We fit assembly cells into customers' halls. One customer moulds bodies for a digital audio/video connector and needs a machine that puts the contacts in. We expect to place the same machine at similar sites.

1. Output: 60 finished connectors a minute, over two shifts.
2. Bodies arrive loose, in bulk. Each is 20 x 17.9 x 5 mm, with a 14 mm wide nose and a 4 x 1 mm rebate along its rear top edge.
3. Contacts arrive on a 0.25 mm carrier strip, 27 mm wide overall, with pilot holes every 9 mm. A set of 19 contacts sits every 18 mm, joined by a moulded bar 2 mm thick. Paper lies between the turns and must be collected.
4. Parting a set from the carrier takes up to 300 N, pushing it home up to 40 N, and folding the body's latch behind it up to 30 N. The tails must stand out 2 to 3 mm.
5. One load of strip, up to 10 kg, must last 75 minutes. Strip must not be stored wound tighter than 120 mm diameter.
6. Space: 950 mm wide, 1,650 mm long, 2,100 mm high. Mass: at most 350 kg. It must roll into place, then stand firm on floors up to 10 mm out of level.
7. Supplies: 230 V single phase, 2 kW at most, and air at 5 bar. Dry indoor hall.
8. Emergency stops on the tended side must cut the drives and vent the air. The mains must lock off. An 80 mm test finger must reach no live part through any cabinet opening.
9. Parts that touch the connector must unbolt, because another site may run a sister type. Other wearing parts should be catalogue items.
10. We will take about ten machines a year. This is a middle-priced product: cost matters, but stoppages cost the customer more.

Processes and suppliers are your choice.

**Design reasoning**

## What 60 a minute asks for

One connector a second leaves a single station one second to index, insert, fold the latch and unload. I add up the moves:

- comb up and down, 2 x 10 mm at 300 mm/s: 0.07 s
- index, 36 mm with the slow ramps that a low force limit allows: 0.2 s
- insertion, half a camshaft turn at 120 rpm: 0.25 s
- unloader out, wait and back: 0.5 s

That is about 1 s before any valve delay, so a single station is too slow. With two connectors a cycle I have 2 s.

| Choice | Taken | Weighed | Why it loses |
|---|---|---|---|
| Stations | two heads, 2 s cycle | one head, 1 s | no time left for valve delays |
| Head motion | three cams on one shaft | air cylinders | one jaw must follow the other by 12°, 17 ms at 120 rpm; that is about a valve's own delay |
| Moving bodies | straight track, lifting comb | rotary dial | heads 306 mm apart need a dial of at least 306 mm, with some 53 nests to remake for a sister type |
| Strip | one strip through both heads | two strips | a second reel, winder and feed, though one reel lasts long enough |

## One strip, two heads, no missed body

Bodies 17.9 mm wide move at an 18 mm pitch, the same as the sets. Both strip and track step 36 mm. The heads stand 306 mm apart, which is 17 pitches. Because 17 is odd, the second head meets the bodies and sets that the first one skipped.

A 20-pin sprocket on a 200 W servo pulls the strip: 20 x 9 = 180 mm a turn, so a step is 72°. At each cutter a ball plunger drops into a pilot hole and centres the strip.

## Cutting, carrying and pushing home

A ram on a size 15 guide carries two jaw levers. The jaws close on a set, sink past a fixed cutter to part it, and carry it 25 mm forward. They start the bar in its pocket. A cycle later, a finger on the lower jaw pushes that set home.

The finger stops 2.2 mm short of the track's channel. The body has 0.4 mm of play in the channel, so the tails stand out 2.2 to 2.6 mm.

**Cut.** The upper jaw sinks 1.2 mm over 24° of cam, at most 4.5 mm a radian. 300 N x 0.0045 m = 1.35 N m. Each 400 W servo gives 1.27 x 2 = 2.5 N m through its 20:40 belt drive, and 7.5 N m at peak.

**Push.** Going forward, the ram moves at most 19.6 mm a radian. Two sets at 40 N need 80 x 0.0196 = 1.6 N m, and the return spring adds to that. The 7.5 N m peak leaves 5.9/0.0196 = 300 N for the spring, more than its 1.4 mm wire can give.

**Load path in the cut.**
- The jaw is 123 mm from its pivot and the rocker's roller 70 mm, so the roller carries 300 x 123/70 = 527 N.
- The rocker's arms are 74 and 50 mm, so the cam carries 780 N.
- The 15 mm camshaft sees 13.3 N m of bending, 51 MPa across its keyseat.
- The upper lever's 10 x 16 mm end sees 300 x 46 / 427 = 32 MPa.
- The jaw springs, about 75 N each, add up to a fifth to these loads. With that and a factor of 2 for the notch, the keyseat sees 51 x 1.2 x 2 = 122 MPa, under the 250 or so that C45 stands in bending fatigue. The 10 mm rocker pivot sees about 220 MPa, low for a hardened pin. The cam rollers' 780 x 1.2 = 940 N is to be confirmed with their supplier.

The cutter's gap is only 0.02 mm, and a spring alone could let the ram drift during the cut. From 325° to 360° a rim on the cam therefore holds the ram's roller with 0.02 mm of play.

## Track, latch and exit

The comb is one 4 mm plate with 39 teeth, each 3.8 mm wide, which rise into the 4 mm gaps between noses. A 200 W servo and a ball screw of 10 mm lead move it. The drive is limited to 60 N at the comb, so a jam stops it.

Two 10 mm bore cylinders fold the latches: 78.5 mm² x 0.5 MPa = 39 N. A fork then draws each finished pair over a chute.

## The reel sets the height

I allow 2.5 mm a turn for bar, paper and slack. Wound from 140 to 600 mm diameter, the area is 0.267 m², which holds 107 m, or 5,900 sets: 99 minutes. A 500 mm reel filled to 480 mm would last 61 minutes and fail. I take 620 mm flanges on a 140 mm core.

The reel overhangs its motor, so it gets a 25 mm spindle in its own two bearings. 10 kg of strip and about 4 kg of reel, 63 mm beyond the nearer bearing, bend it with 8.7 N m, only 6 MPa. Starting a full reel to 5 rpm in half a second takes under 1 N m of the motor's 2.4 N m. A torque motor winds up the paper. At 0.25 N m it would pull an empty winder's paper with 0.25/0.0125 = 20 N. On a full reel that is 20 x 0.3 = 6 N m, more than the reel motor's 2.4 N m. I set it to 0.08 N m, which gives 6.4 N, and 1.9 N m at the reel. The reel motor by itself holds nothing at standstill, so it has a spring-applied brake that holds 2.4 N m at the spindle.

## Cabinet, bowl and wiring

The bowl feeder shakes about 50 times a second, so it stands on its own legs behind the cabinet. The stand rolls on four castors of its own. With the bowl it weighs about 49 kg, centred some 630 mm up, and on castors right under its legs it would tip at about 7°. Arms welded to the legs set the castors 72 mm further out each way, which makes it about 13°. In place, the feet lift the castors 8 mm clear of the floor; for rolling, the feet wind up until they hang 11 mm clear. A covered chute and a vibrating rail join it to the track.

The controls sit on a lengthwise backplate, reached through two of the four doors. Both fan holes lie behind that plate, so both fans blow inward. One in and one out would pass the drives by. Leads and tubes drop through grommets under the table; the reel's leads run in the mast's slot.

## Making ten a year

Ten sets repay no casting or press tools. Nearly everything is cut from stock.

| Pieces | Material | Process | What it asks of the shape |
|---|---|---|---|
| Frame, mast | aluminium profile | saw, drill | straight cuts, T-nuts |
| Panels, doors | sheet steel | laser, fold, coat | one thickness a piece |
| Table, risers, head plates | aluminium 6061 | rout, laser, mill | holes reached from few sides |
| Ram, levers, rockers, camshafts | steel C45 | mill, turn, ream | round inner corners |
| Cams | 16MnCr5 | mill, harden, grind bore | lapped lock rim |
| Jaws, cutters, punches | tool steel O1 | mill, harden, grind | flat ground faces |
| Comb | aluminium 7075 | rout, hard-anodise | play left for the coating |
| Reel | ABS | rout, saw, glue | flat sheets and a pipe |

Servos, guides, screw, bearings, belts, cylinders, valves and controls are bought, except for one small circuit board that switches the valves.

## Assembly and service

Frame, floor and feet come first, then panels, wired backplate, doors, roof and table, and then the risers and the mast. Indexer and heads are built on the bench. Reel, track, presses and bowl follow. Jack screws and a ground packing set each head to the track, and it is then dowelled. Cables and air come last. Jaws, cutters, punches, comb, rails and covers all unscrew.

## Check against the brief

| Need | Verdict |
|---|---|
| 60 a minute | mechanism about 1 of 2 s, before valve delays; the bowl's rate is to be tested |
| Tails 2 to 3 mm | 2.2 to 2.6 by the sizes; the lower end is close, so to be tested once the heads are set |
| Cut 300 N, push 40 N | met on torque; cut quality to be tested |
| Latch 30 N | 39 N before friction, to be tested |
| 75 minutes a load | 99 by the sum above; turn thickness to be tested |
| Wound no tighter than 120 mm | met, 140 |
| 950 x 1,650 x 2,100 mm | met without the enclosure, 851 x 1,557 x 1,908 |
| 350 kg | met without the enclosure, about 300 estimated |
| Rolls into place | met, the cabinet and the bowl's stand each on four castors |
| 10 mm out of level | met, feet with 15 mm of travel |
| 2 kW | ratings add up to 1.5 kW; input to be measured |
| Stops, locked isolator | met without the enclosure: either stop button on the tended side drops out the contactor that feeds all drives and the dump valve that vents the manifold; the isolator's handle takes a padlock |
| Test finger | met; the nearest live part is about 148 mm behind the grip slot |
| Tooling unbolts | met; the welded bowl comes off as one piece |
| Catalogue wearing parts | met for bearings, guides and belts; 12 mm cam rollers on M6 studs to be confirmed with a supplier; missed for cams, levers, springs and sprocket; the coil springs must be chosen from a catalogue before release (a jaw spring of about 75 N at 23 mm long in a 7.5 mm pocket, and a ram spring that shortens from 78 to 53 mm in a 13 mm one and keeps the roller on its cam at 120 rpm), and for the rest I ask the buyer whether spares made by us will do |
| Loose bodies | sorted in the bowl, to be tested |
| Paper collected | room for one load of paper up to 0.25 mm thick; winding it at 0.08 N m to be tested |
| Air at 5 bar | met for the comb lift, 113 mm² x 0.5 MPa = 56.5 N against under 10 N of weight, and for the unloader, at least 86 N for two loose connectors; the latch is open, as above |
| Two shifts | life to be tested |
| Price | not costed; parts and work must be priced for ten machines before release |

**Weak spots**
- Heads and track have no guards but those round three belts, and the near head's motor belt and the indexer's belt run open. Before release, the machine needs an interlocked enclosure of its own, which cuts the drives and vents the air when opened. It has to fit the space allowed and the 50 kg or so still free, and the stop buttons and the isolator must move from the table to its outside.
- Each insertion cam is lapped to its own roller, so the two are replaced as a pair.
- The winder's low setting leaves 0.08/0.1 = 0.8 N on a full roll of paper; whether that still winds it is to be tested.
- The reel's brake may close once a cycle, which is 28,800 times in two shifts of eight hours; its life is to be tested.
- The bowl and the product tray each hold only some five minutes' work. A site will want a hopper and a conveyor; I ask the buyer who supplies them and where they may stand.
- The doors have no seals, so the cabinet suits only a dry hall.

The model below still lacks two things that I ask for before release: the enclosure, so that its stop buttons and isolator are still on the table, and coil springs chosen from a catalogue.

design.py (build123d, millimetres) builds the pieces and their assembly, and ends with product, the parts list, where each made piece names the folder of its shop programs. Its other words: bodies: what moves as one, the first standing still; joins: how the copies of a body hold; joints: a tree, each at 0 in the pose drawn; stops: copies that meet at the end of a range; couples: gears, screws, belts and cables; followers: pushed along until they touch; springs: their two ends; cables: drawn only; order: each copy with the way it comes from, and how far; show: about six seconds of the product at work; yearly: how many are made in a year; spec: the ratings, loads, sizes and flows of such a product; drives: what moves each axis; tools: tool points with their payload; tolerances: datums, sizes and fits that matter, by piece. Part 1 of 6:

FILE: design.py
"""Connector assembly machine: two cam heads shear sets of contacts from one carrier strip and push them into bowl-fed mouldings.
Each head fills every second moulding on the track, so a cycle gives two connectors."""

import math
from contextlib import contextmanager

from build123d import *


UP, DOWN, RIGHT, LEFT, FAR, NEAR = (0, 0, 1), (0, 0, -1), (1, 0, 0), (-1, 0, 0), (0, 1, 0), (0, -1, 0)
BOTH = (-1, 1)

# ISO metric fasteners
PITCH = {3: 0.5, 4: 0.7, 5: 0.8, 6: 1, 8: 1.25, 10: 1.5, 12: 1.75, 16: 2}
CORE = {3: 2.5, 4: 3.3, 5: 4.2, 6: 5, 8: 6.8, 10: 8.5, 12: 10.2, 16: 14}
FINE = {10: 1, 12: 1.5}  # pitches for a cylinder's nose and a cable gland
CLEAR = {3: 3.4, 4: 4.5, 5: 5.5, 6: 6.6, 8: 9, 10: 11}
COUNTERBORE = {3: 6.5, 4: 8, 5: 10, 6: 11, 8: 15}
CAP_HEAD = {3: (5.5, 2.5), 4: (7, 3), 5: (8.5, 4), 6: (10, 5), 8: (13, 6), 10: (16, 8)}  # across, key
BUTTON_HEAD = {3: (5.7, 1.65, 2), 4: (7.6, 2.2, 2.5), 5: (9.5, 2.75, 3), 6: (10.5, 3.3, 4)}  # across, high, key
HEXAGON = {4: (7, 3.2), 5: (8, 4.7), 6: (10, 5.2), 8: (13, 6.8), 12: (18, 10.8)}  # across flats, nut's height
HEX_HEAD, THIN_NUT = {4: 2.8, 8: 5.3}, 3
SUNK_HEAD = 2.24  # ISO 10642, in diameters
SHEET, PRESS_FIT, LUG = 1.5, 0.02, 1.5
G_3_8, G_PITCH = 16.662, 1.337  # ISO 228 air ports

# The work. A moulding is 20 x 17.9 x 5: a body 12 deep, with a rebate 4 x 1 along its rear top edge, and a nose 14 wide.
# Mouldings queue touching, and the comb's teeth enter between their noses.
# The 0.25 strip has pilot holes 2.1 x 2.6, and carries a set of 19 contacts, 9.5 wide and 18.8 long, every 18. Their tails are notched at the carrier.
# A bar 10.5 x 3 x 2, moulded on just ahead of the jaws, keeps their pitch and leads them into the moulding's pocket.
# The jaws hold the tails and start the bar in the pocket. A cycle later the lower jaw's finger pushes the set home, 9.6 further,
# so that 2.2 of the tails stand out. The press then stakes the moulding's latch down behind the bar.
PART_PITCH, PART_H, REBATE, STRIP_W, PILOT_PITCH = 18, 5, (4, 1), 27, 9
STEP = 2 * PART_PITCH

# T-slot profile, 40 series with an 8 mm slot
PROFILE, SLOT_LIP, SLOT_DEPTH, PROFILE_THREAD = 40, 4.3, 12, 20
HALF_SLOT = [(4.1, 21), (4.1, 15.7), (10.25, 15.7), (10.25, 11.65), (6.6, 8)]
T_NUT = (20, 15, 6)
NUT_BAR_PITCH = 45

# Cabinet
HALF_WIDTH = 400
HALF_LENGTH = 550
TABLE_Z, TABLE_T, BAND_H, CORNER = 700, 20, 50, 150
CORNER_PLATE_Z, CORNER_PLATE_T = 111, 12
FLOOR_Z = CORNER_PLATE_Z + CORNER_PLATE_T
BAND_Z = TABLE_Z - TABLE_T - BAND_H
FRAME_Z = (FLOOR_Z + SHEET, BAND_Z - SHEET)
POST_X, POST_Y = HALF_WIDTH - PROFILE / 2, HALF_LENGTH - PROFILE / 2
INNER_X, INNER_Y = HALF_WIDTH - PROFILE, HALF_LENGTH - PROFILE
RAIL_Z = (FRAME_Z[0] + PROFILE / 2, FRAME_Z[1] - PROFILE / 2)
OPENING_Z = (FRAME_Z[0] + PROFILE, FRAME_Z[1] - PROFILE)
OPENING_MID, OPENING_H = sum(OPENING_Z) / 2, OPENING_Z[1] - OPENING_Z[0]
MULLION_X = -62
CORNERS = [Pos(sx * (HALF_WIDTH - CORNER / 2), sy * (HALF_LENGTH - CORNER / 2)) * Rot(0, 0, a) for sx, sy, a in ((1, 1, 0), (-1, 1, 90), (-1, -1, 180), (1, -1, 270))]
ON_RAIL = (CORNER - PROFILE) / 2  # from a corner piece's middle to the slots
CORNER_BOLTS = [(ON_RAIL, -50), (ON_RAIL, -50 + NUT_BAR_PITCH), (-50, ON_RAIL), (-50 + NUT_BAR_PITCH, ON_RAIL)]
BAND_BOLTS, BAND_SUNK = [(ON_RAIL, ON_RAIL), (ON_RAIL, -50), (-50, ON_RAIL)], 11.5
FOOT_AT, SLEEVE_D, SLEEVE_H = (45, 45), 36, 51
CASTOR_AT, CASTOR_BOLTS, CASTOR_PLATE, WHEEL_D, WHEEL_W, TRAIL = (-20, -20), 70, 4, 75, 32, 26
PANEL_FLANGE, PANEL_BOLT_Z = 30, (-150, 150)
FAN_AT, FAN_D, FAN_BOLTS = (-220, 314), 100, 105  # for a 120 mm fan
FAN_W, FAN_T, FAN_BORE, FAN_HUB, FAN_STRUT, FAN_BLADES, FAN_SOCKET = 120, 25, 116, 44, 3, 7, 10  # one behind each fan hole
FILTER_T, FAN_GUARD_T, GRILLE_BAR, GRILLE_GAP, GRILLE_RINGS = 3, 2, 1.6, 4, 8  # gaps to ISO 13857
FAN_STUD_L, FAN_NUT_H = 40, 5  # M4 clinch studs, flush with the panels' faces
GLAND_Z, GLAND_D, GLAND_X = 194, 20, {"left": -121, "right": 318, "far": -321}
BLANK_HEAD, BLANK_L, BLANK_PITCH, BLANK_PLAY = (23, 2.5), 7, 1.5, 0.3  # EN 60423 blanking plugs shut the two spare gland holes
GRIP_SLOT = (157, 551, 96, 16)
RECESS_X, RECESS_Z, RECESS_DEPTH = (0, 320), (340, 575), 90
AIR_X, AIR_Z, AIR_BOLT, AIR_OFF_WALL, AIR_OUT, AIR_OUT_D = 134, 476, 34, 41, (53.5, 385), 26
DOOR_W, DOOR_H, DOOR_T, DOOR_FLANGE, HINGE_BAR = 506.5, 419, 2, 12, (25, 8, 390)
HINGE_X, HINGE_Y, HINGE_Z, HINGE_H, HINGE_LEAF, HINGE_T, HINGE_BOLT = HALF_WIDTH + 8, INNER_Y - 1, (266, 488), 45, 36, 5, 21
DOOR_OPEN = 189.5
LOCK_Y, LOCK_Z, LOCK_D, LOCK_GRIP, TONGUE = 60, 555, 22, PROFILE + 0.3, (45, 18, 4)  # quarter-turn locks, whose tongues go behind the top rails
TRAY_X, TRAY_L, TRAY_WALLS = (90, 249), 220, (36, 49)
CABLE_HOLES, CABLE_HOLE_D = {"heads": (-272, -90), "mast": (-272, 250), "index": (275, 180), "valves": (275, -360), "isolator": (253, 285)}, 40

# Controls
BACKPLATE_X, BACKPLATE_T, BACKPLATE_H, BACKPLATE_BOLT_X = -60, 2.5, 490, -85
CABLE_Z, GROMMET_D = 580, CABLE_HOLE_D + 6
DIN_Z, DIN_Y, DIN_BOLTS = 510, (-470, 230), (-460, -170, 220)
DIN_PARTS = {"Main breaker": (-420, 36, 85, 70), "Mains filter": (-365, 50, 85, 55), "Contactor": (-300, 45, 78, 85), "Safety relay": (-250, 22.5, 100, 110),
             "Power supply": (-205, 40, 90, 100), "PLC": (-75, 150, 90, 83), "Terminal strip": (60, 90, 48, 42), "Reel controller": (185, 45, 90, 100)}  # y, wide, high, deep
DRIVE_Y, DRIVE_Z, DRIVE_BOLT = (-400, -320, -240, -160), 300, 80
FEEDER_CONTROL_Y, EARTH_AT, TABLE_EARTH = -30, (140, 450), (-220, -90)
PANEL_EARTH, DOOR_EARTHS, FEEDER_SOCKET = (-250, GLAND_Z), [(s * 420, 420) for s in BOTH], (304, 380)
DUMP_AT, DUMP_BOLT, DUMP_PORT, DUMP_DEEP = (340, AIR_OUT[1]), 45, 25, 60
BOARD_Y, BOARD_SIZE, BOARD_BOLTS, BOARD_POST = 130, (90, 60, 1.6), (40, 25), 8
BOARD_PLUGS = {"supply": (-26, -20), "PLC": (12, -21), "valves": (13, 20)}
STOPS_AT, STOP_BOLT, ISOLATOR_BOLT, BOX_W, BOX_H, MUSHROOM_Y = [(253, -170), (253, 450)], 82, 52, 68, 50, -40  # on the table, along the side where the machine is tended

# Cam heads. Their pieces are drawn about the camshaft, in the middle between the side plates.
CAM_X, CAM_Z = -142, 893
HEAD_Y = {"near": -243, "far": 63}  # 17 pitches apart
RISER_HALF, RISER_X, RISER_TOP_X, PLATE_T, WEB_H, WEB_T, WEB_Y = 72, (-99, 179), -149, 12, 60, 20, 40
RISER_Z = TABLE_Z - CAM_Z
RISER_TOP = RISER_Z + 2 * PLATE_T + WEB_H
RISER_BOLTS = [(x, s * WEB_Y) for x in (-75, 150) for s in BOTH]
END_PLATE_T, END_BOLT_Z = 10, RISER_Z + PLATE_T + WEB_H / 2
PACKING_T, BASE_T, BASE_SUNK = 4, 10, 6.5
BASE_TOP = RISER_TOP + 2 * PLATE_T + PACKING_T + BASE_T
HOLD_DOWNS = [(x, s * 60) for x in (26, 96) for s in BOTH]
HEAD_DOWELS = [(63, s * 60) for s in BOTH]  # reamed through all plates when the jacks and the ground packing have set the head to the track
JACK_Y, JACK_W, JACK_T, JACK_GAP, JACK_Z = 61, 18, 6, 1, BASE_TOP - BASE_T / 2
JACK_BOLT_Z = (RISER_TOP + PLATE_T / 2, RISER_TOP + 1.5 * PLATE_T)
SIDE_X, SIDE_TOP, SIDE_IN, SIDE_T = (-60, 112), 60, 38, 12
SIDE_OUT = SIDE_IN + SIDE_T
FLOOR_TOP, FLOOR_END, WALL_T = BASE_TOP + PLATE_T, 134, 10
FLOOR_BOLTS = [(x, s * 16) for x in (-18, 84) for s in BOTH]
FLOOR_MID, BACK_MID, LID_MID = BASE_TOP + PLATE_T / 2, SIDE_X[0] + WALL_T / 2, SIDE_TOP - PLATE_T / 2
BRACKET_BOLTS = [(BACK_MID, FLOOR_MID), (BACK_MID, -37), (BACK_MID, -9)]
SIDE_BOLTS = [(-36, FLOOR_MID), (37, FLOOR_MID), (102, FLOOR_MID), (BACK_MID, 37), (-36, LID_MID), (95, LID_MID)]
SIDE_DOWELS, SIDE_SUNK = [(0, FLOOR_MID), (66, FLOOR_MID)], 5.5
SHAFT_D, SHAFT_HALF, SPACER_L, CAM_T, KEY, KEY_SEAT = 15, 87.5, 15, 8, 5, 3  # DIN 6885 keys
CAM_KEY_L, PULLEY_KEY_L, PULLEY_KEY_Y = 45, 16, 77
SHAFT_SEAT = SHAFT_D + 0.01  # k5, under the bearings
BEARING_6002, BEARING_6905 = (15, 32, 9, 20.4), (25, 42, 9, 30)  # bore, outside, wide, over the inner ring
NEEDLE, THRUST_WASHER, WAVE_GAP, BEARING_FLOAT = (10, 14, 10), (10.1, 18, 1), 0.7, 1  # HK1010: bore, outside, wide
ROLLER_D, ROLLER_L, ROLLER_STUD, ECCENTRIC_STUD = 12, 9, 10, 14
PIVOT, PIVOT_D, ROCKER_Y, ROCKER_T = (53, 32), NEEDLE[0], 24, 10
ROCKER_ARMS, ROCKER_DIP, ROCKER_HUB, LEVER_HUB = (-50, 74), 5, (22, 36.4), (19, 21)  # hubs: across, long
ROCKER_TAIL, ROCKER_NOSE = ((arm * math.sqrt(1 - (ROCKER_DIP / ROCKER_ARMS[1]) ** 2), -arm * ROCKER_DIP / ROCKER_ARMS[1]) for arm in ROCKER_ARMS)
STROKE, RAM_ROLLER, RAM_X, RAM_HALF, RAM_TOP, RAM_FOOT = 25, 28, (49, 112), 12, 8, 8
LOCK_ANGLES, LOCK_PLAY, LOCK_RIM, CAM_FLANGE = (325, 360), 0.02, 7, 3  # the rim that holds the ram's roller while the jaws shear
GUIDE_H, GUIDE_BOLTS, RAIL_PITCH = 24, (15, 19), 60  # size 15 flanged profile guide
RAM_BLOCK_X, RAM_RAIL_X = 72, 83
RAM_Z = FLOOR_TOP + GUIDE_H
LEVEL, JAW_PIVOT, JAW_GAP, PAD_Z, LEVER_T = -5, 57, 0.1, 21, 10  # the strip is thicker than the gap, so the lower jaw's spring grips
CUT_X, BED_X, BED_Z, STRIP_Z, CARRIER_X, PILOT_X = 180, 162, -12, -4, 171.8, 175
JAW_X, JAW_FRONT, JAW_HALF, JAW_GROOVE, JAW_BOLTS = {"upper": CUT_X + 0.02, "lower": CUT_X + 0.4}, CUT_X + 9.6, 7, 2, (14, 22)
FINGER_HALF, FINGER_RISE, PILOT_Y = 5.5, 0.9, -1.5 * PILOT_PITCH
SHEAR, JAW_OPEN, JAW_DROP = 1.2, 3.2, 1
JAW_RELIEF = 0.4  # the lower jaw's cam stands off by this, at the jaw, while the set is carried
JAW_SPRING_X, JAW_SPRING_D, JAW_WIRE, JAW_SPRING_Z = 104, 7, 1.3, (RAM_Z + RAM_FOOT - 3, -7)
RAM_SPRING_X, RAM_SPRING_D, RAM_WIRE, RAM_SPRING_Z = (72, 150), 12, 1.4, -24
NOSE_X, NOSE_Z, NOSE_BOLT_Y = (113, 175), (-88, -17), 20
CHEEK_X, CHEEK_T, CHEEK_BOLTS, CHEEK_STEP = (132, 187), 20, [(146, -39), (146, -79)], 152
BED_BOLT_X, BED_HALF = 167, SIDE_OUT + CHEEK_T / 2
MOTOR_AT, MOTOR_T, MOTOR_BOLT = (-129.1, -36), 8, 24.75  # 60 mm servo flange: pilot 50, four holes on a 70 circle
MOTOR_PLATE, MOTOR_SLOTS, TENSION_Z, TENSION_GAP, LUG_T = (52, 40), (44, 31), 13, 3, 3
BELT_CENTRES, ENCODER_CENTRES, INDEX_CENTRES = math.hypot(*MOTOR_AT), 135, 87.5  # belts 420, 370 and 300 long
BELT_PITCH, PULLEY_W, PULLEY_Y = 5, 21, SIDE_OUT + 2 * MOTOR_T + 1
BELT_ANGLE = 180 + math.degrees(math.atan2(-MOTOR_AT[1], -MOTOR_AT[0]))
EAR_ANGLE, EAR_SPREAD, EAR_R, EAR_SEAT, GUARD_R, GUARD_POST, GUARD_H = 68, 9, 47, 1, (38, 23), 45, 28
ENCODER_ANGLE = BELT_ANGLE - 2 * EAR_ANGLE
PROP_X, PROP_BOLTS = (-149, -137, -126), [(-143.5, -40), (-143.5, 40)]

# Strip feed, on the near head
SPROCKET_PINS, SPROCKET_RELIEF = 20, 0.3  # the rim between the pins runs clear of the strip
FEED_Y, FEED_Z, FEED_END, FEED_T = -12.5 * PILOT_PITCH, 24.6, -160, 10
FEED_BOLTS, FEED_BED_BOLTS, FEED_BED_Z = (10, 27), (-82, -148), -20
HUB_D, HUB_L, HUB_SPIGOT, SPROCKET_BOLT_R, SPROCKET_CAP = 30, 11.25, (18, 4), 12, 8

# Track, indexer, presses and unloader. Their pieces are drawn about the comb's plane, on the table.
TRACK_X = 90
RAIL_L, SUPPORT_Y, SUPPORT_T, SUPPORT_H = 360, (-432, -72, 288), 25, 162  # lengthwise places
RAIL_Y = [y + RAIL_L / 2 for y in SUPPORT_Y[:2]]
SUPPORT_BOLTS, RAIL_BOLT_X, RAIL_BOLT_IN = (-20, 30), (-10.5, 22), 6.5
SUPPORT_SLOT, RAIL_LIP = (-6, 10), 3  # the rails' lips bear on the slot's walls, and so set the channel's width
TENON_X, TENON, TENON_L, TENON_SUNK = sum(SUPPORT_BOLTS) / 2, 10, 22, 4.5  # one groove along the table lines up all three supports
GROOVE_W, GROOVE_DEPTH = TENON + 0.08, TENON / 2
CHANNEL, CHANNEL_Z, RAIL_TOP, RAIL_X, COMB_GAP, COVER_T = (-15.2, 5.2), 185.5, 191, (-16.5, 34), 2.3, 3
COVER_BOLTS = [(28, y) for y in (-60, 50, 160)]
PRESS_Y, PRESS_X, PRESS_STROKE, PRESS_Z = -108, {"near": -19, "far": 21}, 30, (260, 268)
PRESS_POST_X, PRESS_POST_Y = (8.5, 24.5), (-65, -25)
PRESS_BOLTS = [(sum(PRESS_POST_X) / 2, PRESS_POST_Y[0] + y) for y in (8, 24)]
PRESS_GUIDE_X, PRESS_RAIL_Z, PRESS_RAIL_BOLTS, PRESS_BLOCK_Z, PRESS_BLOCK_BOLTS = 20, 225, (-20, 0, 20), 240.5, (5, 7.5)
CROSSHEAD_Y, CROSSHEAD_Z, PUNCH_X = (PRESS_POST_Y[1] + 10, 17.5), (232, 250), -9.5
PUNCH_L = CROSSHEAD_Z[0] - PRESS_STROKE - (CHANNEL_Z + PART_H - 0.5)  # it ends 0.5 below the moulding's top
FIBRE_AT = (-3, 153)  # over the last moulding that the comb takes
PLUNGER_X, PLUNGER_Y = -4, [117] + [head - rail for head, rail in zip(HEAD_Y.values(), RAIL_Y)]  # over the last moulding that the comb leaves, and over those being filled
COMB_T, COMB_Z, COMB_TEETH, COMB_FIRST, TOOTH_W, LIFT = 4, (106, 172, 180), 39, -414, 3.8, 10
COMB_BLOCK_Z, COMB_RAIL_L, UPRIGHT_T, UPRIGHT_BOLTS = 119, 72, 12, (24, 18)
SCREW_X, SCREW_Z, SCREW_LEAD, NUT_BOLT, SUPPORT_BOLT = 3, 65, 10, 13.4, 15.5  # 1610 ball screw, FK12 support
INDEX_MOTOR_X = SCREW_X + INDEX_CENTRES
INDEX_WALL_Y, INDEX_WALL_BOLTS = (-20, -8), (-15, 125)
INDEX_BOLTS = [(x, y) for x in (-20, 130) for y in (15, 150)]
CARRIAGE_Y, CARRIAGE_X, CARRIAGE_SPAN, CARRIAGE_TOP, INDEX_RAIL_Y = 92, (-COMB_T / 2 - GUIDE_H, 34), 32, 88, 78
LIFT_X, LIFT_BOLTS, HOLDER_Z, HOLDER_BOLTS, COMB_BOLTS = 19, (27, 26), (136, 148), 10, 30
FLAG_BOLTS, SENSOR_BOLT = (50, 62), 9.5
UNLOAD_Y, UNLOAD_STROKE, UNLOAD_TOP, UNLOAD_BOLTS = SUPPORT_Y[0] - PART_PITCH, 50, 150, (135, 190)
SLIDE_X, SLIDE_T, SLIDE_BOLTS, MINI_RAIL_X, MINI_RAIL_BOLTS = (73, 193, 205), 10, (102, 162), 132, (-40, 0, 40)
SHUTTLE_X, SHUTTLE_Z, FORK_T, MINI_BOLTS, ROD_Z, CYLINDER_BOLTS = 107, (170, 188.5), 4, (8, 7.5), 178, (7.5, 12)  # the fork lies above the contacts' tails
CHUTE_SECTION, CHUTE_Z, CHUTE_BOLTS, CHUTE_LUG_T = (20, 50), (-18, 160), [(100, 131), (106, 131)], 2
RAMP_X, COMB_SLOT_END = 32, -10  # the fork draws a connector wholly past the ramp's edge; the comb has room beyond its limit sensor
SWITCH_X, SWITCH_BOLTS = (90, 160), (126, 140)
VALVES_AT, VALVES_BOLT, AMPLIFIER_AT = (109, -350), 50, (43, -7)
LINEAR_Y, LINEAR_POST, LINEAR_BOLT, LINEAR_TOP, LINEAR_RAIL, LINEAR_RAIL_BOLT = 390, 80, 72, 164, (-100, 85), 40
LINEAR_FLOOR = CHANNEL_Z + 0.3  # each floor lies a little above the next
LINEAR_ROOF, LINEAR_MOUTH, LINEAR_COVER_BOLTS, QUEUE_FIBRE = LINEAR_FLOOR + PART_H + 0.9, 23, [(15.5, -80), (15.5, 30)], (0, 72)
SLOPE_W, SLOPE_H, SLOPE_R, SLOPE_KNEE, SLOPE_CHEEK, SLOPE_COVER, SLOPE_STAND_Y = 22.4, 6.3, 60, 38, 2, 14, 520  # too narrow for a moulding to turn, too low for two
CHANNEL_X = sum(CHANNEL) / 2
SLOPE_BOLTS = [(CHANNEL_X + SLOPE_W / 2 + SLOPE_CHEEK + 22, SLOPE_STAND_Y + s * 11) for s in BOTH]

# Mast, reel and strip guide
MAST_X, BEAM_Z, REEL_Z = -60, 1392, 1598
MAST_Y, WINDER_Y, MAST_FOOT_Y, BEAM_Y = 250, 670, (175, 395), (130, 740)
MAST_FOOT_BOLTS = [(MAST_X - dx, y) for dx in (0, PROFILE) for y in (MAST_FOOT_Y[0] + 20, MAST_FOOT_Y[1] - 20)]
BRACE_Z, BRACKET_BOLT, BRACKET_T, KNEE_BOLT = 1128, 45, 6, 28
BRACE_L = (BEAM_Z - BRACE_Z) * math.sqrt(2)
SLACK_Z, SLACK_L, SLACK_OFF = 1322, 106, 24
BLOCK_FOOT, BLOCK_BOLT, GEAR_FRAME, GEAR_OFFSET, GEAR_BOLT = 15, 54, 80, 15, 33.2  # 80 mm gearhead
SPINDLE_X, SPINDLE_COLLAR = (-16, 195), (-7, 11)
HUB_X, HUB_BOSS, HUB_FLANGE, DISC_D, DISC_T, DISC_BOLT_R = 21, 16, 7, 200, 5, 31
REEL_D, REEL_T, REEL_CORE, REEL_GAP, WINDER_GAP = 620, 10, 140, 39, 50
GUIDE_X, GUIDE_START, GUIDE_R, GUIDE_SLOPE, GUIDE_TOP, GUIDE_CHEEK = (14, 59), 145, (150, 45), 65, 1230, 2
GUIDE_HOLES, GUIDE_LUG_Z, GUIDE_BRACKET_Z, GUIDE_BRACKET_BOLTS = (1052, 1072, 1092), (893, 913), (860, 975), (875, 960)
GUIDE_WINDOW_D, GUIDE_WINDOW_ANGLE, GUIDE_PACKING = 20, 51, 10

# Bowl feeder, drawn about its axis
BOWL_X = 213
BOWL_Y = 780
STAND_HALF, STAND_Z, STAND_RAIL_Z, STAND_PLUG, STAND_PLATE = 104, (50, 750), 100, 12, 5
ARM_CASTOR, ARM_END, ARM_T, CASTOR_LIFT = 176, 222, 8, 8  # the stand's castors stand outside its legs, and its feet lift them off the floor
MOUNT_H, MOUNT_R, MOUNT_ANGLE = 32, 95, 75
DRIVE_BASE_Z = STAND_Z[1] + STAND_PLATE + MOUNT_H
DRIVE_D, DRIVE_BASE, DRIVE_RING, DRIVE_GAP, DRIVE_DISC = 200, 30, 77, 2, 26
DISC_Z = DRIVE_BASE + DRIVE_RING + DRIVE_GAP
NOTCH, LEAF_R, LEAN, LEAF_FOOT, LEAF_SPAN, LEAVES, LEAF_T, LEAF_W, CLAMP_T, CLAMP_WASHER = 72, 85, 18, (-10, 47), 77, 3, 1.5, 24, 1.5, 4
RING_BOLT, COIL_BOLT, ARMATURE_BOLT, COIL_LEAD, SWING = 52, 38, 24, (0, -43), 0.4
FEEDER_EARTH, STRAP_EARTH, STAND_EARTH = (26, -42), (-30, -43), (-30, 45)
BOWL_D, BOWL_H, BOWL_FLOOR, BOWL_WALL = 300, 100, 3, 2
SPIRAL_W, SPIRAL_T, SPIRAL_PITCH, SPIRAL_TURNS = 20, 3, 36, 1.75
SPIRAL_R = BOWL_D / 2 - BOWL_WALL - SPIRAL_W / 2 - 0.1
# The gates; their places are in degrees. On the level ledge a wiper sweeps off what stands or lies two deep. Only a moulding whose rebate
# is on top and at the wall goes under the lip; the lip pushes each of the other seven out, until it tips off where the ledge is cut back.
LEDGE, WIPER, LIP, SCALLOP, SCALLOP_W = (100, 185), (102, 122), (126, 136, 184), (140, 146, 168, 178), 11.2
LEDGE_Z, SPIRAL_START, LIP_W, LIP_Z = SPIRAL_PITCH * SPIRAL_TURNS, LEDGE[0] - 360 * SPIRAL_TURNS, REBATE[0] - 0.2, PART_H - REBATE[1] + 0.4
OUTLET_W, OUTLET_H, OUTLET_END, OUTLET_Z = 20.6, 6, -139, LEDGE_Z - 0.2
BOWL_FLOOR_Z = DRIVE_BASE_Z + DISC_Z + DRIVE_DISC + BOWL_FLOOR
SLOPE_Y, SLOPE_Z = (LINEAR_Y + LINEAR_RAIL[1] + 1, BOWL_Y + OUTLET_END - 2), (LINEAR_FLOOR + 0.3, BOWL_FLOOR_Z + OUTLET_Z - 0.4 - TABLE_Z)


# ---------------------------------------------------------------- Sketch and hole helpers

def polar(r, degrees):
    return r * math.cos(math.radians(degrees)), r * math.sin(math.radians(degrees))


def grid(a, b, about=(0, 0)):
    return [(about[0] + s * a, about[1] + t * b) for s in BOTH for t in BOTH]


def ring_of(count, r, start=0):
    return [polar(r, start + 360 * k / count) for k in range(count)]


def at_z(z, points):
    return [(x, y, z) for x, y in points]


def at_y(y, points):
    return [(x, y, z) for x, z in points]


def at_x(x, points):
    return [(x, y, z) for y, z in points]


def at_corners(points):
    return [tuple((corner * Pos(x, y)).position)[:2] for corner in CORNERS for x, y in points]


def side_view(y):
    """Sketch plane with x to the right and z up; it extrudes toward -y."""
    return Plane.XZ.offset(-y)


def end_view(x):
    """Sketch plane with y to the right and z up; it extrudes toward +x."""
    return Plane.YZ.offset(x)


def outline(*corners):
    """A face through corners (a, b) or (a, b, radius)."""
    points, ends, edges = [Vector(c[0], c[1]) for c in corners], [], []
    for k, corner in enumerate(corners):
        p, r = points[k], corner[2] if len(corner) > 2 else 0
        a, b = (points[k - 1] - p).normalized(), (points[(k + 1) % len(points)] - p).normalized()
        half = math.acos(a.dot(b)) / 2
        ends.append((p + a * (r / math.tan(half)), p + (a + b).normalized() * (r / math.sin(half) - r), p + b * (r / math.tan(half))))
    for (start, middle, end), following in zip(ends, ends[1:] + ends[:1]):
        if (start - end).length > 1e-6:
            edges.append(Edge.make_three_point_arc(start, middle, end))
        if (following[0] - end).length > 1e-6:
            edges.append(Edge.make_line(end, following[0]))
    face = Face(Wire(edges))
    return face if face.normal_at().Z > 0 else -face


def folded(path, left, right):
    """The section of a bent strip: path (a, b) or (a, b, radius), and how far the metal reaches to each side of it."""
    points, sides = [Vector(p[0], p[1]) for p in path], []
    ways = [(b - a).normalized() for a, b in zip(points, points[1:])]
    for reach in (left, -right):
        sides.append([])
        for k, point in enumerate(points):
            a, b = ways[max(k - 1, 0)], ways[min(k, len(ways) - 1)]
            p = point + Vector(-a.Y - b.Y, a.X + b.X) * (reach / (1 + a.dot(b)))
            sides[-1].append((p.X, p.Y, path[k][2] - reach * math.copysign(1, a.cross(b).Z)) if len(path[k]) > 2 else (p.X, p.Y))
    return outline(*sides[0], *sides[1][::-1])


def teardrop(r0, r1, length):
    """Two circles, at the origin and further along x, with their tangents."""
    a = math.degrees(math.acos((r0 - r1) / length))
    p, q, s, t = Vector(polar(r0, a)), Vector(polar(r0, -a)), Vector(polar(r1, -a)) + (length, 0), Vector(polar(r1, a)) + (length, 0)
    return Face(Wire([Edge.make_three_point_arc(p, (-r0, 0), q), Edge.make_line(q, s), Edge.make_three_point_arc(s, (length + r1, 0), t), Edge.make_line(t, p)]))


def block(xs, ys, zs, mode=Mode.ADD):
    with Locations((sum(xs) / 2, sum(ys) / 2, sum(zs) / 2)):
        Box(abs(xs[1] - xs[0]), abs(ys[1] - ys[0]), abs(zs[1] - zs[0]), mode=mode)


def span(half, about=0):
    return about - half, about + half


def boss(d, points, way, length, mode=Mode.ADD):
    with Locations(*[Plane(origin=p, z_dir=way) for p in points]):
        Cylinder(d / 2, length, align=(Align.CENTER, Align.CENTER, Align.MIN), mode=mode)


def hexagon(flats, point, way, length, mode=Mode.ADD):
    extrude(Plane(origin=point, z_dir=way) * outline(*ring_of(6, flats / math.sqrt(3))), amount=length, dir=way, mode=mode)


def turned(*corners, at=(0, 0, 0), way=UP, mode=Mode.ADD):
    """Revolves a half section (radius, length) about an axis."""
    frame = Plane(origin=at, z_dir=way)
    revolve(frame.location * Plane.XZ.location * outline(*corners), Axis(at, way), mode=mode)


def hole(kind, d, points, way, depth, sunk=0):
    """Holes that start at points on a face which looks toward way.
    drill, ream, bore, window: of diameter d; pocket: with a flat floor; tap, fine tap, blind tap, clear, counterbore, countersink: for a screw M d."""
    r = CLEAR[d] / 2 if kind in ("clear", "counterbore", "countersink") else d / 2
    wall = [(r, 0), (r, -depth), (0, -depth)]
    if kind == "blind tap":
        core, floor = CORE[d] / 2, depth + 2 * PITCH[d]
        wall[2:] = [(core, -depth), (core, -floor), (0, -floor - 0.6 * core)]
    elif kind == "blind ream":
        wall[2:] = [(r - 0.1, -depth - 1), (0, -depth - 1 - 0.6 * (r - 0.1))]
    elif kind == "counterbore":
        wall[:1] = [(COUNTERBORE[d] / 2, 0), (COUNTERBORE[d] / 2, -sunk), (r, -sunk)]
    elif kind == "countersink":
        wall[:1] = [(SUNK_HEAD * d / 2, 0), (r, r - SUNK_HEAD * d / 2)]
    cutter = Solid.revolve(Plane.XZ * outline((0, 0), *wall), 360, Axis.Z)
    with Locations(*[Plane(origin=p, z_dir=way) for p in points]):
        add(cutter, mode=Mode.SUBTRACT)


def slot_profile(length, cells=1):
    """T-slot profile along z, 40 or 80 wide in x."""
    slot = outline(*HALF_SLOT, *[(-a, b) for a, b in HALF_SLOT[::-1]])
    centres = [PROFILE * (k - (cells - 1) / 2) for k in range(cells)]
    with BuildSketch() as section:
        RectangleRounded(PROFILE * cells, PROFILE, 3)
        with Locations(*[Pos(x, 0) * Rot(0, 0, a) for x in centres for a in (0, 180)], Pos(centres[0], 0) * Rot(0, 0, 90), Pos(centres[-1], 0) * Rot(0, 0, 270)):
            add(slot, mode=Mode.SUBTRACT)
        with Locations(*[(x, 0) for x in centres]):
            Circle(CORE[8] / 2, mode=Mode.SUBTRACT)
        with Locations(*grid(centres[-1] + 15, 15)):
            Rectangle(5, 5, mode=Mode.SUBTRACT)
        if cells > 1:
            half = [(7.5, -17.5), (7.5, -11.1), (12, -6.6), (12, 6.6), (7.5, 11.1), (7.5, 17.5)]
            add(outline(*half, *[(-a, -b) for a, b in half]), mode=Mode.SUBTRACT)
    extrude(section.sketch, amount=length)


def slot_bolt_holes(points, way, through=PROFILE, access=SLOT_LIP + 0.2):
    """For M8 cap screws whose heads sit on the profile's solid core."""
    hole("clear", 8, points, way, through)
    hole("drill", 14, points, way, access)


def tray(width, height, flanges, t=SHEET):
    """A folded tray, its outside face on z = 0; flanges: how high the sides at +x, +y, -x and -y stand."""
    flat = [half - 2 * t * bool(h) for half, h in zip((width / 2, height / 2) * 2, flanges)]
    block((-flat[2], flat[0]), (-flat[3], flat[1]), (0, t))
    for k, h in enumerate(flanges):
        if h:
            edge, ends = flat[k] + 2 * t, [flat[j % 4] - t * bool(flanges[j % 4]) for j in (k + 1, k - 1)]
            section = Rot(0, 0, 90 * k) * side_view(ends[0]).location * folded([(flat[k] - 1, 0), (edge, 0, 2 * t), (edge, h)], t, 0)
            extrude(section, amount=sum(ends), dir=(*polar(1, 90 * k - 90), 0))


# ---------------------------------------------------------------- Cam timing: (camshaft angle, mm), joined by half cosines

RAM_LAW = [(0, 0), (5, 0), (120, STROKE), (145, STROKE), (255, 0), (360, 0)]
# In the cut the lower cam holds back, and the upper jaw pushes the sprung lower jaw down with the set between them. The jaws' gap is set at 0 degrees.
JAW_LAW = {"upper": [(0, 0), (120, 0), (150, JAW_OPEN), (305, JAW_OPEN), (330, SHEAR), (333, SHEAR), (357, 0), (360, 0)],
           "lower": [(0, 0), (15, JAW_RELIEF), (105, JAW_RELIEF), (120, 0), (150, -JAW_DROP), (300, -JAW_DROP), (327, SHEAR), (345, SHEAR), (360, 0)]}


def follow(law, angle):
    (a0, v0), (a1, v1) = next(pair for pair in zip(law, law[1:]) if angle % 360 <= pair[1][0])
    return v0 + (v1 - v0) * (1 - math.cos(math.pi * (angle % 360 - a0) / (a1 - a0))) / 2


def roller_centre(which, angle):
    """Where the roller of the ram, or of a jaw's rocker, lies on its cam, as a complex number."""
    travel = follow(RAM_LAW, angle)
    centre = complex(RAM_ROLLER + travel)
    if which != "ram":
        lever = complex(*polar(1, math.degrees(follow(JAW_LAW[which], angle) / (CUT_X - JAW_PIVOT))))
        nose, pivot = complex(*ROCKER_NOSE) / lever, (complex(*PIVOT) - complex(JAW_PIVOT + travel, LEVEL)) / lever
        rock = math.asin((PAD_Z - LEVEL + ROLLER_D / 2 - pivot.imag) / abs(nose)) - math.atan2(nose.imag, nose.real)
        centre = complex(*PIVOT) + complex(*ROCKER_TAIL) * complex(math.cos(rock), math.sin(rock))
    return centre * complex(*polar(1, angle))


def cam_outline(which):
    points = []
    for angle in range(0, 360, 3):
        tangent = roller_centre(which, angle + 0.01) - roller_centre(which, angle - 0.01)
        point = roller_centre(which, angle) + 1j * tangent / abs(tangent) * ROLLER_D / 2
        points.append((point.real, point.imag, 0))
    return Face(Wire([Edge.make_spline(points, periodic=True)]))


def guide_path():
    """The strip's way down the guide (y, z, radius), from the far head's bed upward."""
    low, slope = CAM_Z + STRIP_Z, math.radians(GUIDE_SLOPE)
    knee, centre_z = GUIDE_START + GUIDE_R[0] * math.tan(slope / 2), GUIDE_TOP - GUIDE_R[1]
    peak_z = centre_z + GUIDE_R[1] * math.tan(slope / 2 + math.pi / 4)
    end_y = knee + (peak_z - low) / math.tan(slope)
    return [(GUIDE_START - 10, low), (knee, low, GUIDE_R[0]), (end_y, peak_z, GUIDE_R[1]), (end_y, centre_z - 12)]


def leaf_frame():
    """At the lower bolt of a leaf spring: x along the leaf, z off its seat."""
    return Plane(origin=(LEAF_FOOT[0], LEAF_R, LEAF_FOOT[1]), x_dir=(*polar(1, 90 - LEAN)[:1], 0, polar(1, 90 - LEAN)[1]), z_dir=(-polar(1, LEAN)[0], 0, polar(1, LEAN)[1])).location


def way_of(place):
    return tuple(round(v, 6) for v in Plane(place).z_dir)


# ---------------------------------------------------------------- Cabinet

def make_post():
    length = FRAME_Z[1] - FRAME_Z[0]
    with BuildPart() as post:
        slot_profile(length)
        slot_bolt_holes([(PROFILE / 2, 0, z - FRAME_Z[0]) for z in RAIL_Z], RIGHT)
        hole("tap", 8, [(0, 0, length)], UP, 12.5)
    return post.part


def make_end_rail():
    with BuildPart() as rail:
        slot_profile(2 * INNER_X)
        slot_bolt_holes([(0, PROFILE / 2, INNER_X + MULLION_X)], FAR)
        hole("tap", 8, [(0, 0, 0)], DOWN, PROFILE_THREAD)
        hole("tap", 8, [(0, 0, 2 * INNER_X)], UP, PROFILE_THREAD)
    return rail.part


def make_side_rail():
    with BuildPart() as rail:
        slot_profile(2 * INNER_Y)
    return rail.part


def make_mullion():
    with BuildPart() as mullion:
        slot_profile(OPENING_H)
        hole("tap", 8, [(0, 0, 0)], DOWN, PROFILE_THREAD)
        hole("tap", 8, [(0, 0, OPENING_H)], UP, PROFILE_THREAD)
    return mullion.part


def make_corner_plate():
    with BuildPart() as plate:
        with BuildSketch() as sketch:
            Rectangle(CORNER, CORNER)
            chamfer(sketch.vertices(), 10)
        extrude(amount=CORNER_PLATE_T)
        hole("countersink", 8, at_z(0, CORNER_BOLTS), DOWN, CORNER_PLATE_T)
        hole("tap", 6, at_z(0, grid(CASTOR_BOLTS / 2, CASTOR_BOLTS / 2, CASTOR_AT)), DOWN, CORNER_PLATE_T)
    return plate.part


def make_foot_sleeve():
    with BuildPart() as sleeve:
        turned((0, 0), (SLEEVE_D / 2 - 2, 0), (SLEEVE_D / 2, 2), (SLEEVE_D / 2, SLEEVE_H), (0, SLEEVE_H))
        hole("tap", 16, [(0, 0, 0)], DOWN, SLEEVE_H)
    return sleeve.part


def make_floor_sheet():
    with BuildPart() as floor:
        with BuildSketch():
            RectangleRounded(2 * HALF_WIDTH, 2 * HALF_LENGTH, 3)
        extrude(amount=SHEET)
        hole("clear", 8, at_z(SHEET, at_corners(CORNER_BOLTS)), UP, SHEET)
    return floor.part


def make_roof_sheet():
    with BuildPart() as roof:
        with BuildSketch():
            RectangleRounded(2 * HALF_WIDTH, 2 * HALF_LENGTH, 3)
        extrude(amount=SHEET)
        hole("clear", 8, at_z(SHEET, at_corners(BAND_BOLTS)), UP, SHEET)
        hole("drill", GROMMET_D, at_z(SHEET, CABLE_HOLES.values()), UP, SHEET)
    return roof.part


PANEL_X = {"left": (-INNER_X, MULLION_X - PROFILE / 2), "right": (MULLION_X + PROFILE / 2, INNER_X), "far": (-INNER_X, INNER_X)}


def on_panel(which, points):
    """Points (x, z) of the machine, on the inside of a panel whose y points down at the near end and up at the far end."""
    return [(x - sum(PANEL_X[which]) / 2, (z - OPENING_MID) * (1 if which == "far" else -1), SHEET) for x, z in points]


def panel(which):
    width = PANEL_X[which][1] - PANEL_X[which][0] - 0.1
    tray(width, OPENING_H - 2, (PANEL_FLANGE, DOOR_FLANGE) * 2)
    for s in BOTH:
        hole("clear", 6, [(s * width / 2, y, PROFILE / 2) for y in PANEL_BOLT_Z], (s, 0, 0), SHEET)
    hole("drill", GLAND_D if which == "far" else GLAND_D + BLANK_PLAY, on_panel(which, [(GLAND_X[which], GLAND_Z)]), UP, SHEET)
    if which != "right":
        hole("drill", FAN_D, on_panel(which, [FAN_AT]), UP, SHEET)
        hole("drill", 4, on_panel(which, grid(FAN_BOLTS / 2, FAN_BOLTS / 2, FAN_AT)), UP, SHEET)


def make_fan_panel():
    with BuildPart() as sheet:
        panel("left")
    return sheet.part


def make_slot_panel():
    with BuildPart() as sheet:
        panel("right")
        with BuildSketch(), Locations(on_panel("right", [GRIP_SLOT[:2]])[0][:2]):
            SlotOverall(*GRIP_SLOT[2:])
        extrude(amount=SHEET, mode=Mode.SUBTRACT)
    return sheet.part


def make_far_panel():
    with BuildPart() as sheet:
        panel("far")
        block((RECESS_X[0] + SHEET, RECESS_X[1] - SHEET), (RECESS_Z[0] + SHEET - OPENING_MID, RECESS_Z[1] - SHEET - OPENING_MID), (0, SHEET), Mode.SUBTRACT)
        hole("drill", 5, on_panel("far", [PANEL_EARTH]), UP, SHEET)
    return sheet.part


def make_air_recess():
    x, z = sum(RECESS_X) / 2, sum(RECESS_Z) / 2
    with BuildPart() as recess:
        tray(RECESS_X[1] - RECESS_X[0], RECESS_Z[1] - RECESS_Z[0], (RECESS_DEPTH,) * 4)
        hole("clear", 6, [(AIR_X - x, z - AIR_Z + s * AIR_BOLT, SHEET) for s in BOTH], UP, SHEET)
        hole("drill", AIR_OUT_D, [(AIR_OUT[0] - x, z - AIR_OUT[1], SHEET)], UP, SHEET)
        hole("drill", GLAND_D, [(FEEDER_SOCKET[0] - x, z - FEEDER_SOCKET[1], SHEET)], UP, SHEET)
    return recess.part


DOOR_Y, DOOR_Z = HINGE_Y - 1 - DOOR_W / 2, sum(HINGE_Z) / 2


def door(up):
    tray(DOOR_W, DOOR_H, (DOOR_FLANGE,) * 4, DOOR_T)
    hole("clear", 6, [(DOOR_W / 2 + 1 - HINGE_BOLT, z - DOOR_Z, DOOR_T) for z in HINGE_Z], UP, DOOR_T)
    hole("drill", LOCK_D + 0.5, [(LOCK_Y - DOOR_Y, up * (LOCK_Z - DOOR_Z), DOOR_T)], UP, DOOR_T)


def make_left_hand_door():
    with BuildPart() as sheet:
        door(1)
    return sheet.part


def make_right_hand_door():
    with BuildPart() as sheet:
        door(-1)
    return sheet.part


def make_hinge_bar():
    wide, thick, length = HINGE_BAR
    with BuildPart() as bar:
        block(span(thick / 2), span(wide / 2), span(length / 2))
        hole("tap", 6, [(thick / 2, 0, s * (HINGE_Z[1] - HINGE_Z[0]) / 2) for s in BOTH], RIGHT, thick)
        hole("tap", 5, [(thick / 2, 0, 0)], RIGHT, thick)
    return bar.part


DRIVE_BOLTS = [(y, DRIVE_Z + s * DRIVE_BOLT) for y in (*DRIVE_Y, FEEDER_CONTROL_Y) for s in BOTH] + [(DUMP_AT[0], DUMP_AT[1] + s * DUMP_BOLT) for s in BOTH]
BACKPLATE_TAPS = {4: [(y, DIN_Z) for y in DIN_BOLTS] + DRIVE_BOLTS, 3: grid(*BOARD_BOLTS, (BOARD_Y, DRIVE_Z)), 5: [EARTH_AT, *DOOR_EARTHS]}


def make_backplate():
    with BuildPart() as plate:
        tray(2 * INNER_Y - 0.1, BACKPLATE_H, (40, 0) * 2, BACKPLATE_T)
        for s in BOTH:
            hole("clear", 6, [(s * (INNER_Y - 0.05), z - OPENING_MID, BACKPLATE_X - BACKPLATE_BOLT_X) for z in RAIL_Z], (s, 0, 0), BACKPLATE_T)
        hole("drill", GROMMET_D, [(CABLE_HOLES[name][1], OPENING_MID - CABLE_Z, 0) for name in ("heads", "mast")], DOWN, BACKPLATE_T)
        for d, points in BACKPLATE_TAPS.items():
            hole("tap", d, [(y, OPENING_MID - z, 0) for y, z in points], DOWN, BACKPLATE_T)
    return plate.part


def make_valve_board():
    with BuildPart() as board:
        with BuildSketch():
            Rectangle(*BOARD_SIZE[:2])
            with Locations(*grid(*BOARD_BOLTS)):
                Circle(1.6, mode=Mode.SUBTRACT)
        extrude(amount=BOARD_SIZE[2])
    return board.part


def make_band_block():
    with BuildPart() as band:
        block(span(CORNER / 2), span(CORNER / 2), (0, BAND_H))
        hole("clear", 8, at_z(BAND_H, BAND_BOLTS), UP, BAND_H)
    return band.part


def on_track(points):
    return [(TRACK_X + x, y) for x, y in points]


UNDER_TABLE = on_track([(x, y) for x in SUPPORT_BOLTS for y in SUPPORT_Y] + [(x, UNLOAD_Y) for x in UNLOAD_BOLTS])
LINEAR_BOLTS = [(CHANNEL_X, LINEAR_Y + s * LINEAR_BOLT) for s in BOTH]
VALVES_BOLTS = [(VALVES_AT[0], VALVES_AT[1] + s * VALVES_BOLT) for s in BOTH]
BOX_BOLTS = [(x, y + s * bolt) for (x, y), bolt in [(at, STOP_BOLT) for at in STOPS_AT] + [(CABLE_HOLES["isolator"], ISOLATOR_BOLT)] for s in BOTH]
CHUTE_X = SLIDE_X[0] - CHUTE_SECTION[0] / 2


def make_table():
    with BuildPart() as table:
        with BuildSketch():
            RectangleRounded(2 * HALF_WIDTH, 2 * HALF_LENGTH, 2)
            with Locations(*CABLE_HOLES.values()):
                Circle(CABLE_HOLE_D / 2, mode=Mode.SUBTRACT)
            with Locations((TRACK_X + CHUTE_X, UNLOAD_Y)):
                RectangleRounded(CHUTE_SECTION[0] + 5, CHUTE_SECTION[1] + 5, 6.5, mode=Mode.SUBTRACT)
        extrude(amount=-TABLE_T)
        block(span(GROOVE_W / 2, TRACK_X + TENON_X), span(HALF_LENGTH), (-GROOVE_DEPTH - 0.5, 0), Mode.SUBTRACT)
        hole("counterbore", 8, at_z(0, at_corners(BAND_BOLTS)), UP, TABLE_T, BAND_SUNK)
        hole("counterbore", 8, at_z(-TABLE_T, UNDER_TABLE), DOWN, TABLE_T, 9)
        hole("tap", 8, at_z(0, [(CAM_X + x, head + y) for head in HEAD_Y.values() for x, y in RISER_BOLTS] + MAST_FOOT_BOLTS), UP, TABLE_T)
        hole("tap", 6, at_z(0, on_track(INDEX_BOLTS + LINEAR_BOLTS + SLOPE_BOLTS + VALVES_BOLTS) + BOX_BOLTS), UP, TABLE_T)
        hole("tap", 5, at_z(0, [TABLE_EARTH]), UP, TABLE_T)
    return table.part


def make_product_tray():
    low, high = TRAY_WALLS
    with BuildPart() as box:
        tray(TRAY_X[1] - TRAY_X[0], TRAY_L, (low, high, high, low))
    return box.part


# ---------------------------------------------------------------- Head risers

def riser_plate(xs, t):
    extrude(outline(*[(x, y, 2) for x, y in ((xs[0], -RISER_HALF), (xs[1], -RISER_HALF), (xs[1], RISER_HALF), (xs[0], RISER_HALF))]), amount=t)


def make_riser_foot():
    with BuildPart() as foot:
        riser_plate(RISER_X, PLATE_T)
        hole("clear", 8, at_z(PLATE_T, RISER_BOLTS), UP, PLATE_T)
    return foot.part


def make_riser_web():
    with BuildPart() as web:
        block(RISER_X, span(WEB_T / 2), (0, WEB_H))
        hole("clear", 8, [(x, 0, WEB_H) for x, y in RISER_BOLTS if y > 0], UP, WEB_H)
        hole("blind tap", 6, [(RISER_X[1], 0, WEB_H / 2)], RIGHT, 12)
    return web.part

def make_riser_top():
    with BuildPart() as top:
        riser_plate((RISER_TOP_X, RISER_X[1]), PLATE_T)
        hole("countersink", 8, at_z(PLATE_T, RISER_BOLTS), UP, PLATE_T)
        hole("tap", 6, at_z(PLATE_T, HOLD_DOWNS), UP, PLATE_T)
        hole("tap", 4, at_z(PLATE_T, PROP_BOLTS), UP, PLATE_T)
        hole("ream", 6 - PRESS_FIT, at_z(PLATE_T, HEAD_DOWELS), UP, PLATE_T)
    return top.part


def make_riser_end():
    with BuildPart() as end:
        with BuildSketch(end_view(0)), Locations((0, (RISER_TOP - RISER_Z) / 2)):
            RectangleRounded(2 * RISER_HALF, RISER_TOP - RISER_Z, 2)
        extrude(amount=END_PLATE_T)
        hole("countersink", 6, [(END_PLATE_T, s * WEB_Y, END_BOLT_Z - RISER_Z) for s in BOTH], RIGHT, END_PLATE_T)
    return end.part


def stack_holes(t):
    hole("clear", 6, at_z(t, HOLD_DOWNS), UP, t)
    hole("ream", 6.02, at_z(t, HEAD_DOWELS), UP, t)


def jack_taps():
    hole("blind tap", 5, [(SIDE_X[1], s * JACK_Y, PLATE_T / 2) for s in BOTH], RIGHT, 8)


def make_cross_plate():
    half = [(RISER_X[0], RISER_HALF, 2), (SIDE_X[1], RISER_HALF, 2), (SIDE_X[1], SIDE_OUT, 1.5), (NOSE_X[1], SIDE_OUT, 2)]
    with BuildPart() as plate:
        extrude(outline(*half, *[(x, -y, r) for x, y, r in half[::-1]]), amount=PLATE_T)
        stack_holes(PLATE_T)
        jack_taps()
    return plate.part


def make_slide_plate():
    with BuildPart() as plate:
        riser_plate((RISER_X[0], SIDE_X[1]), PLATE_T)
        stack_holes(PLATE_T)
        jack_taps()
    return plate.part


def make_height_packing():  # ground to bring the jaws level with the mouldings
    with BuildPart() as plate:
        riser_plate((-33, SIDE_X[1] - JACK_GAP), PACKING_T)
        stack_holes(PACKING_T)
    return plate.part


def make_jack_plate():
    with BuildPart() as plate:
        with BuildSketch(end_view(0)), Locations((0, (RISER_TOP + BASE_TOP) / 2)):
            RectangleRounded(JACK_W, BASE_TOP - RISER_TOP, 2)
        extrude(amount=JACK_T)
        hole("clear", 5, [(JACK_T, 0, z) for z in JACK_BOLT_Z], RIGHT, JACK_T)
        hole("tap", 4, [(JACK_T, 0, JACK_Z)], RIGHT, JACK_T)
    return plate.part


def make_motor_prop():
    heel, back, front = PROP_X
    height = MOTOR_AT[1] - MOTOR_PLATE[1] - RISER_TOP
    with BuildPart() as prop:
        with BuildSketch(side_view(60)):
            add(outline((heel, 0), (front, 0), (front, height), (back, height), (back, 10), (heel, 10)))
        extrude(amount=120)
        hole("countersink", 4, at_z(10, PROP_BOLTS), UP, 10)
    return prop.part


# ---------------------------------------------------------------- Cam heads

def make_head_base():
    half = [(-74, SIDE_OUT - 1), (-40, SIDE_OUT - 1, 6), (-40, RISER_HALF, 2), (SIDE_X[1] - JACK_GAP, RISER_HALF, 2)]
    with BuildPart() as base:
        with BuildSketch():
            add(outline(*half, *[(c[0], -c[1], *c[2:]) for c in half[::-1]]))
        extrude(amount=-BASE_T)
        hole("counterbore", 6, at_z(0, HOLD_DOWNS), UP, BASE_T, BASE_SUNK)
        hole("ream", 6.02, at_z(0, HEAD_DOWELS), UP, BASE_T)
        hole("countersink", 6, at_z(-BASE_T, FLOOR_BOLTS), DOWN, BASE_T)
    return base.part


RAM_RAIL_BOLTS = [(RAM_RAIL_X + s * RAIL_PITCH / 2, 0) for s in BOTH]


def side_taps(half, chosen):
    """Threads in both ends of a cross piece, for those screws of the side plates that meet it."""
    for s in BOTH:
        hole("blind tap", 5, at_y(s * half, [p for p in SIDE_BOLTS + BRACKET_BOLTS if chosen(*p)]), (0, s, 0), 12)


def make_head_floor():
    with BuildPart() as floor:
        with BuildSketch(Plane.XY.offset(BASE_TOP)):
            half = [(SIDE_X[0], SIDE_IN), (SIDE_X[1], SIDE_IN), (SIDE_X[1], 28, 6), (FLOOR_END, 28)]
            add(outline(*half, *[(c[0], -c[1], *c[2:]) for c in half[::-1]]))
        extrude(amount=PLATE_T)
        hole("tap", 6, at_z(BASE_TOP, FLOOR_BOLTS), DOWN, PLATE_T)
        hole("countersink", 5, at_z(BASE_TOP, RAM_RAIL_BOLTS), DOWN, PLATE_T)
        side_taps(SIDE_IN, lambda x, z: z == FLOOR_MID)
        for s in BOTH:
            hole("blind ream", 6 - PRESS_FIT, at_y(s * SIDE_IN, SIDE_DOWELS), (0, s, 0), 10)
        hole("blind tap", 6, [(FLOOR_END, s * NOSE_BOLT_Y, FLOOR_MID) for s in BOTH], RIGHT, 13)
    return floor.part


def make_back_plate():
    with BuildPart() as back:
        block(span(WALL_T / 2, BACK_MID), span(SIDE_IN), (FLOOR_TOP + 0.5, SIDE_TOP - PLATE_T - 0.5))
        side_taps(SIDE_IN, lambda x, z: x == BACK_MID and z != FLOOR_MID)
    return back.part


def make_head_lid():
    with BuildPart() as lid:
        block(SIDE_X, span(SIDE_IN), span(PLATE_T / 2, LID_MID))
        side_taps(SIDE_IN, lambda x, z: z == LID_MID)
    return lid.part


def guard_ears(angle):
    return [polar(EAR_R, angle + s * EAR_ANGLE + t * EAR_SPREAD) for s in BOTH for t in BOTH]


def side_plate(s):
    inside, outside = (0, -s, 0), (0, s, 0)
    face = outline((SIDE_X[0] - 2, BASE_TOP), (SIDE_X[1], BASE_TOP), (SIDE_X[1], SIDE_TOP, 3), (SIDE_X[0] - 2, SIDE_TOP, 3))
    extrude(side_view(s * SIDE_IN) * face, amount=SIDE_T, dir=outside)
    boss(BEARING_6002[1] - 4, [(0, s * SIDE_IN, 0)], outside, SIDE_T, Mode.SUBTRACT)
    hole("bore", BEARING_6002[1] + s * PRESS_FIT, [(0, s * SIDE_IN, 0)], inside, BEARING_6002[2] + BEARING_FLOAT * (s > 0))  # the far bearing floats against a wave spring
    hole("ream", PIVOT_D + s * PRESS_FIT, at_y(s * SIDE_IN, [PIVOT]), inside, SIDE_T)  # the far plate slides off the pivot
    hole("ream", 6.02, at_y(s * SIDE_IN, SIDE_DOWELS[:1]), inside, SIDE_T)
    with BuildSketch(side_view(s * SIDE_IN)) as slot, Locations(SIDE_DOWELS[1]):
        SlotOverall(8, 6.05)
    extrude(slot.sketch, amount=SIDE_T, dir=outside, mode=Mode.SUBTRACT)
    hole("counterbore", 5, at_y(s * SIDE_OUT, SIDE_BOLTS), outside, SIDE_T, SIDE_SUNK)
    hole("clear", 5, at_y(s * SIDE_OUT, BRACKET_BOLTS), outside, SIDE_T)
    hole("tap", 5, at_y(s * SIDE_OUT, guard_ears(BELT_ANGLE) + guard_ears(ENCODER_ANGLE)[:2]), outside, SIDE_T)
    if s < 0:
        with BuildSketch(side_view(-SIDE_OUT)) as seats, Locations(*[Rot(0, 0, ENCODER_ANGLE + t * EAR_ANGLE) * Pos(EAR_R - 0.5, 0) for t in BOTH]):
            SlotOverall(34, 12, rotation=90)
        extrude(seats.sketch, amount=-EAR_SEAT, mode=Mode.SUBTRACT)


def make_near_side_plate():
    with BuildPart() as plate:
        side_plate(-1)
    return plate.part


def make_far_side_plate():
    with BuildPart() as plate:
        side_plate(1)
    return plate.part


KEY_PLACES = {0: CAM_KEY_L, -PULLEY_KEY_Y: PULLEY_KEY_L, PULLEY_KEY_Y: PULLEY_KEY_L}


def make_camshaft():
    r = SHAFT_D / 2
    with BuildPart() as shaft:
        turned((0, -SHAFT_HALF), (r - 0.5, -SHAFT_HALF), (r, 0.5 - SHAFT_HALF), (r, SHAFT_HALF - 0.5), (r - 0.5, SHAFT_HALF), (0, SHAFT_HALF), way=FAR)
        for s in BOTH:
            boss(SHAFT_SEAT, [(0, s * SIDE_IN, 0)], (0, s, 0), BEARING_6002[2])
        with BuildSketch(Plane.XY.offset(r - KEY_SEAT)):
            for y, length in KEY_PLACES.items():
                with Locations((0, y)):
                    SlotOverall(length + 0.2, KEY, rotation=90)
        extrude(amount=KEY_SEAT, mode=Mode.SUBTRACT)
        for s in BOTH:
            hole("blind tap", 5, [(0, s * SHAFT_HALF, 0)], (0, s, 0), 11)
    return shaft.part


KEYWAY_TOP = SHAFT_D / 2 + 2.3


def keyway(width, top, start, way, length, toward=UP):
    plane = Plane(origin=start, x_dir=toward, z_dir=way)
    extrude(plane * outline((0, -width / 2), (top, -width / 2), (top, width / 2), (0, width / 2)), amount=length, dir=way, mode=Mode.SUBTRACT)


def cam_bore(near, far):
    hole("bore", SHAFT_D + 0.02, [(0, far, 0)], FAR, far - near)
    keyway(KEY + 0.02, KEYWAY_TOP, (0, near, 0), FAR, far - near)


def jaw_cam(which):
    extrude(side_view(0) * cam_outline(which), amount=CAM_T, dir=NEAR)
    cam_bore(-CAM_T, 0)
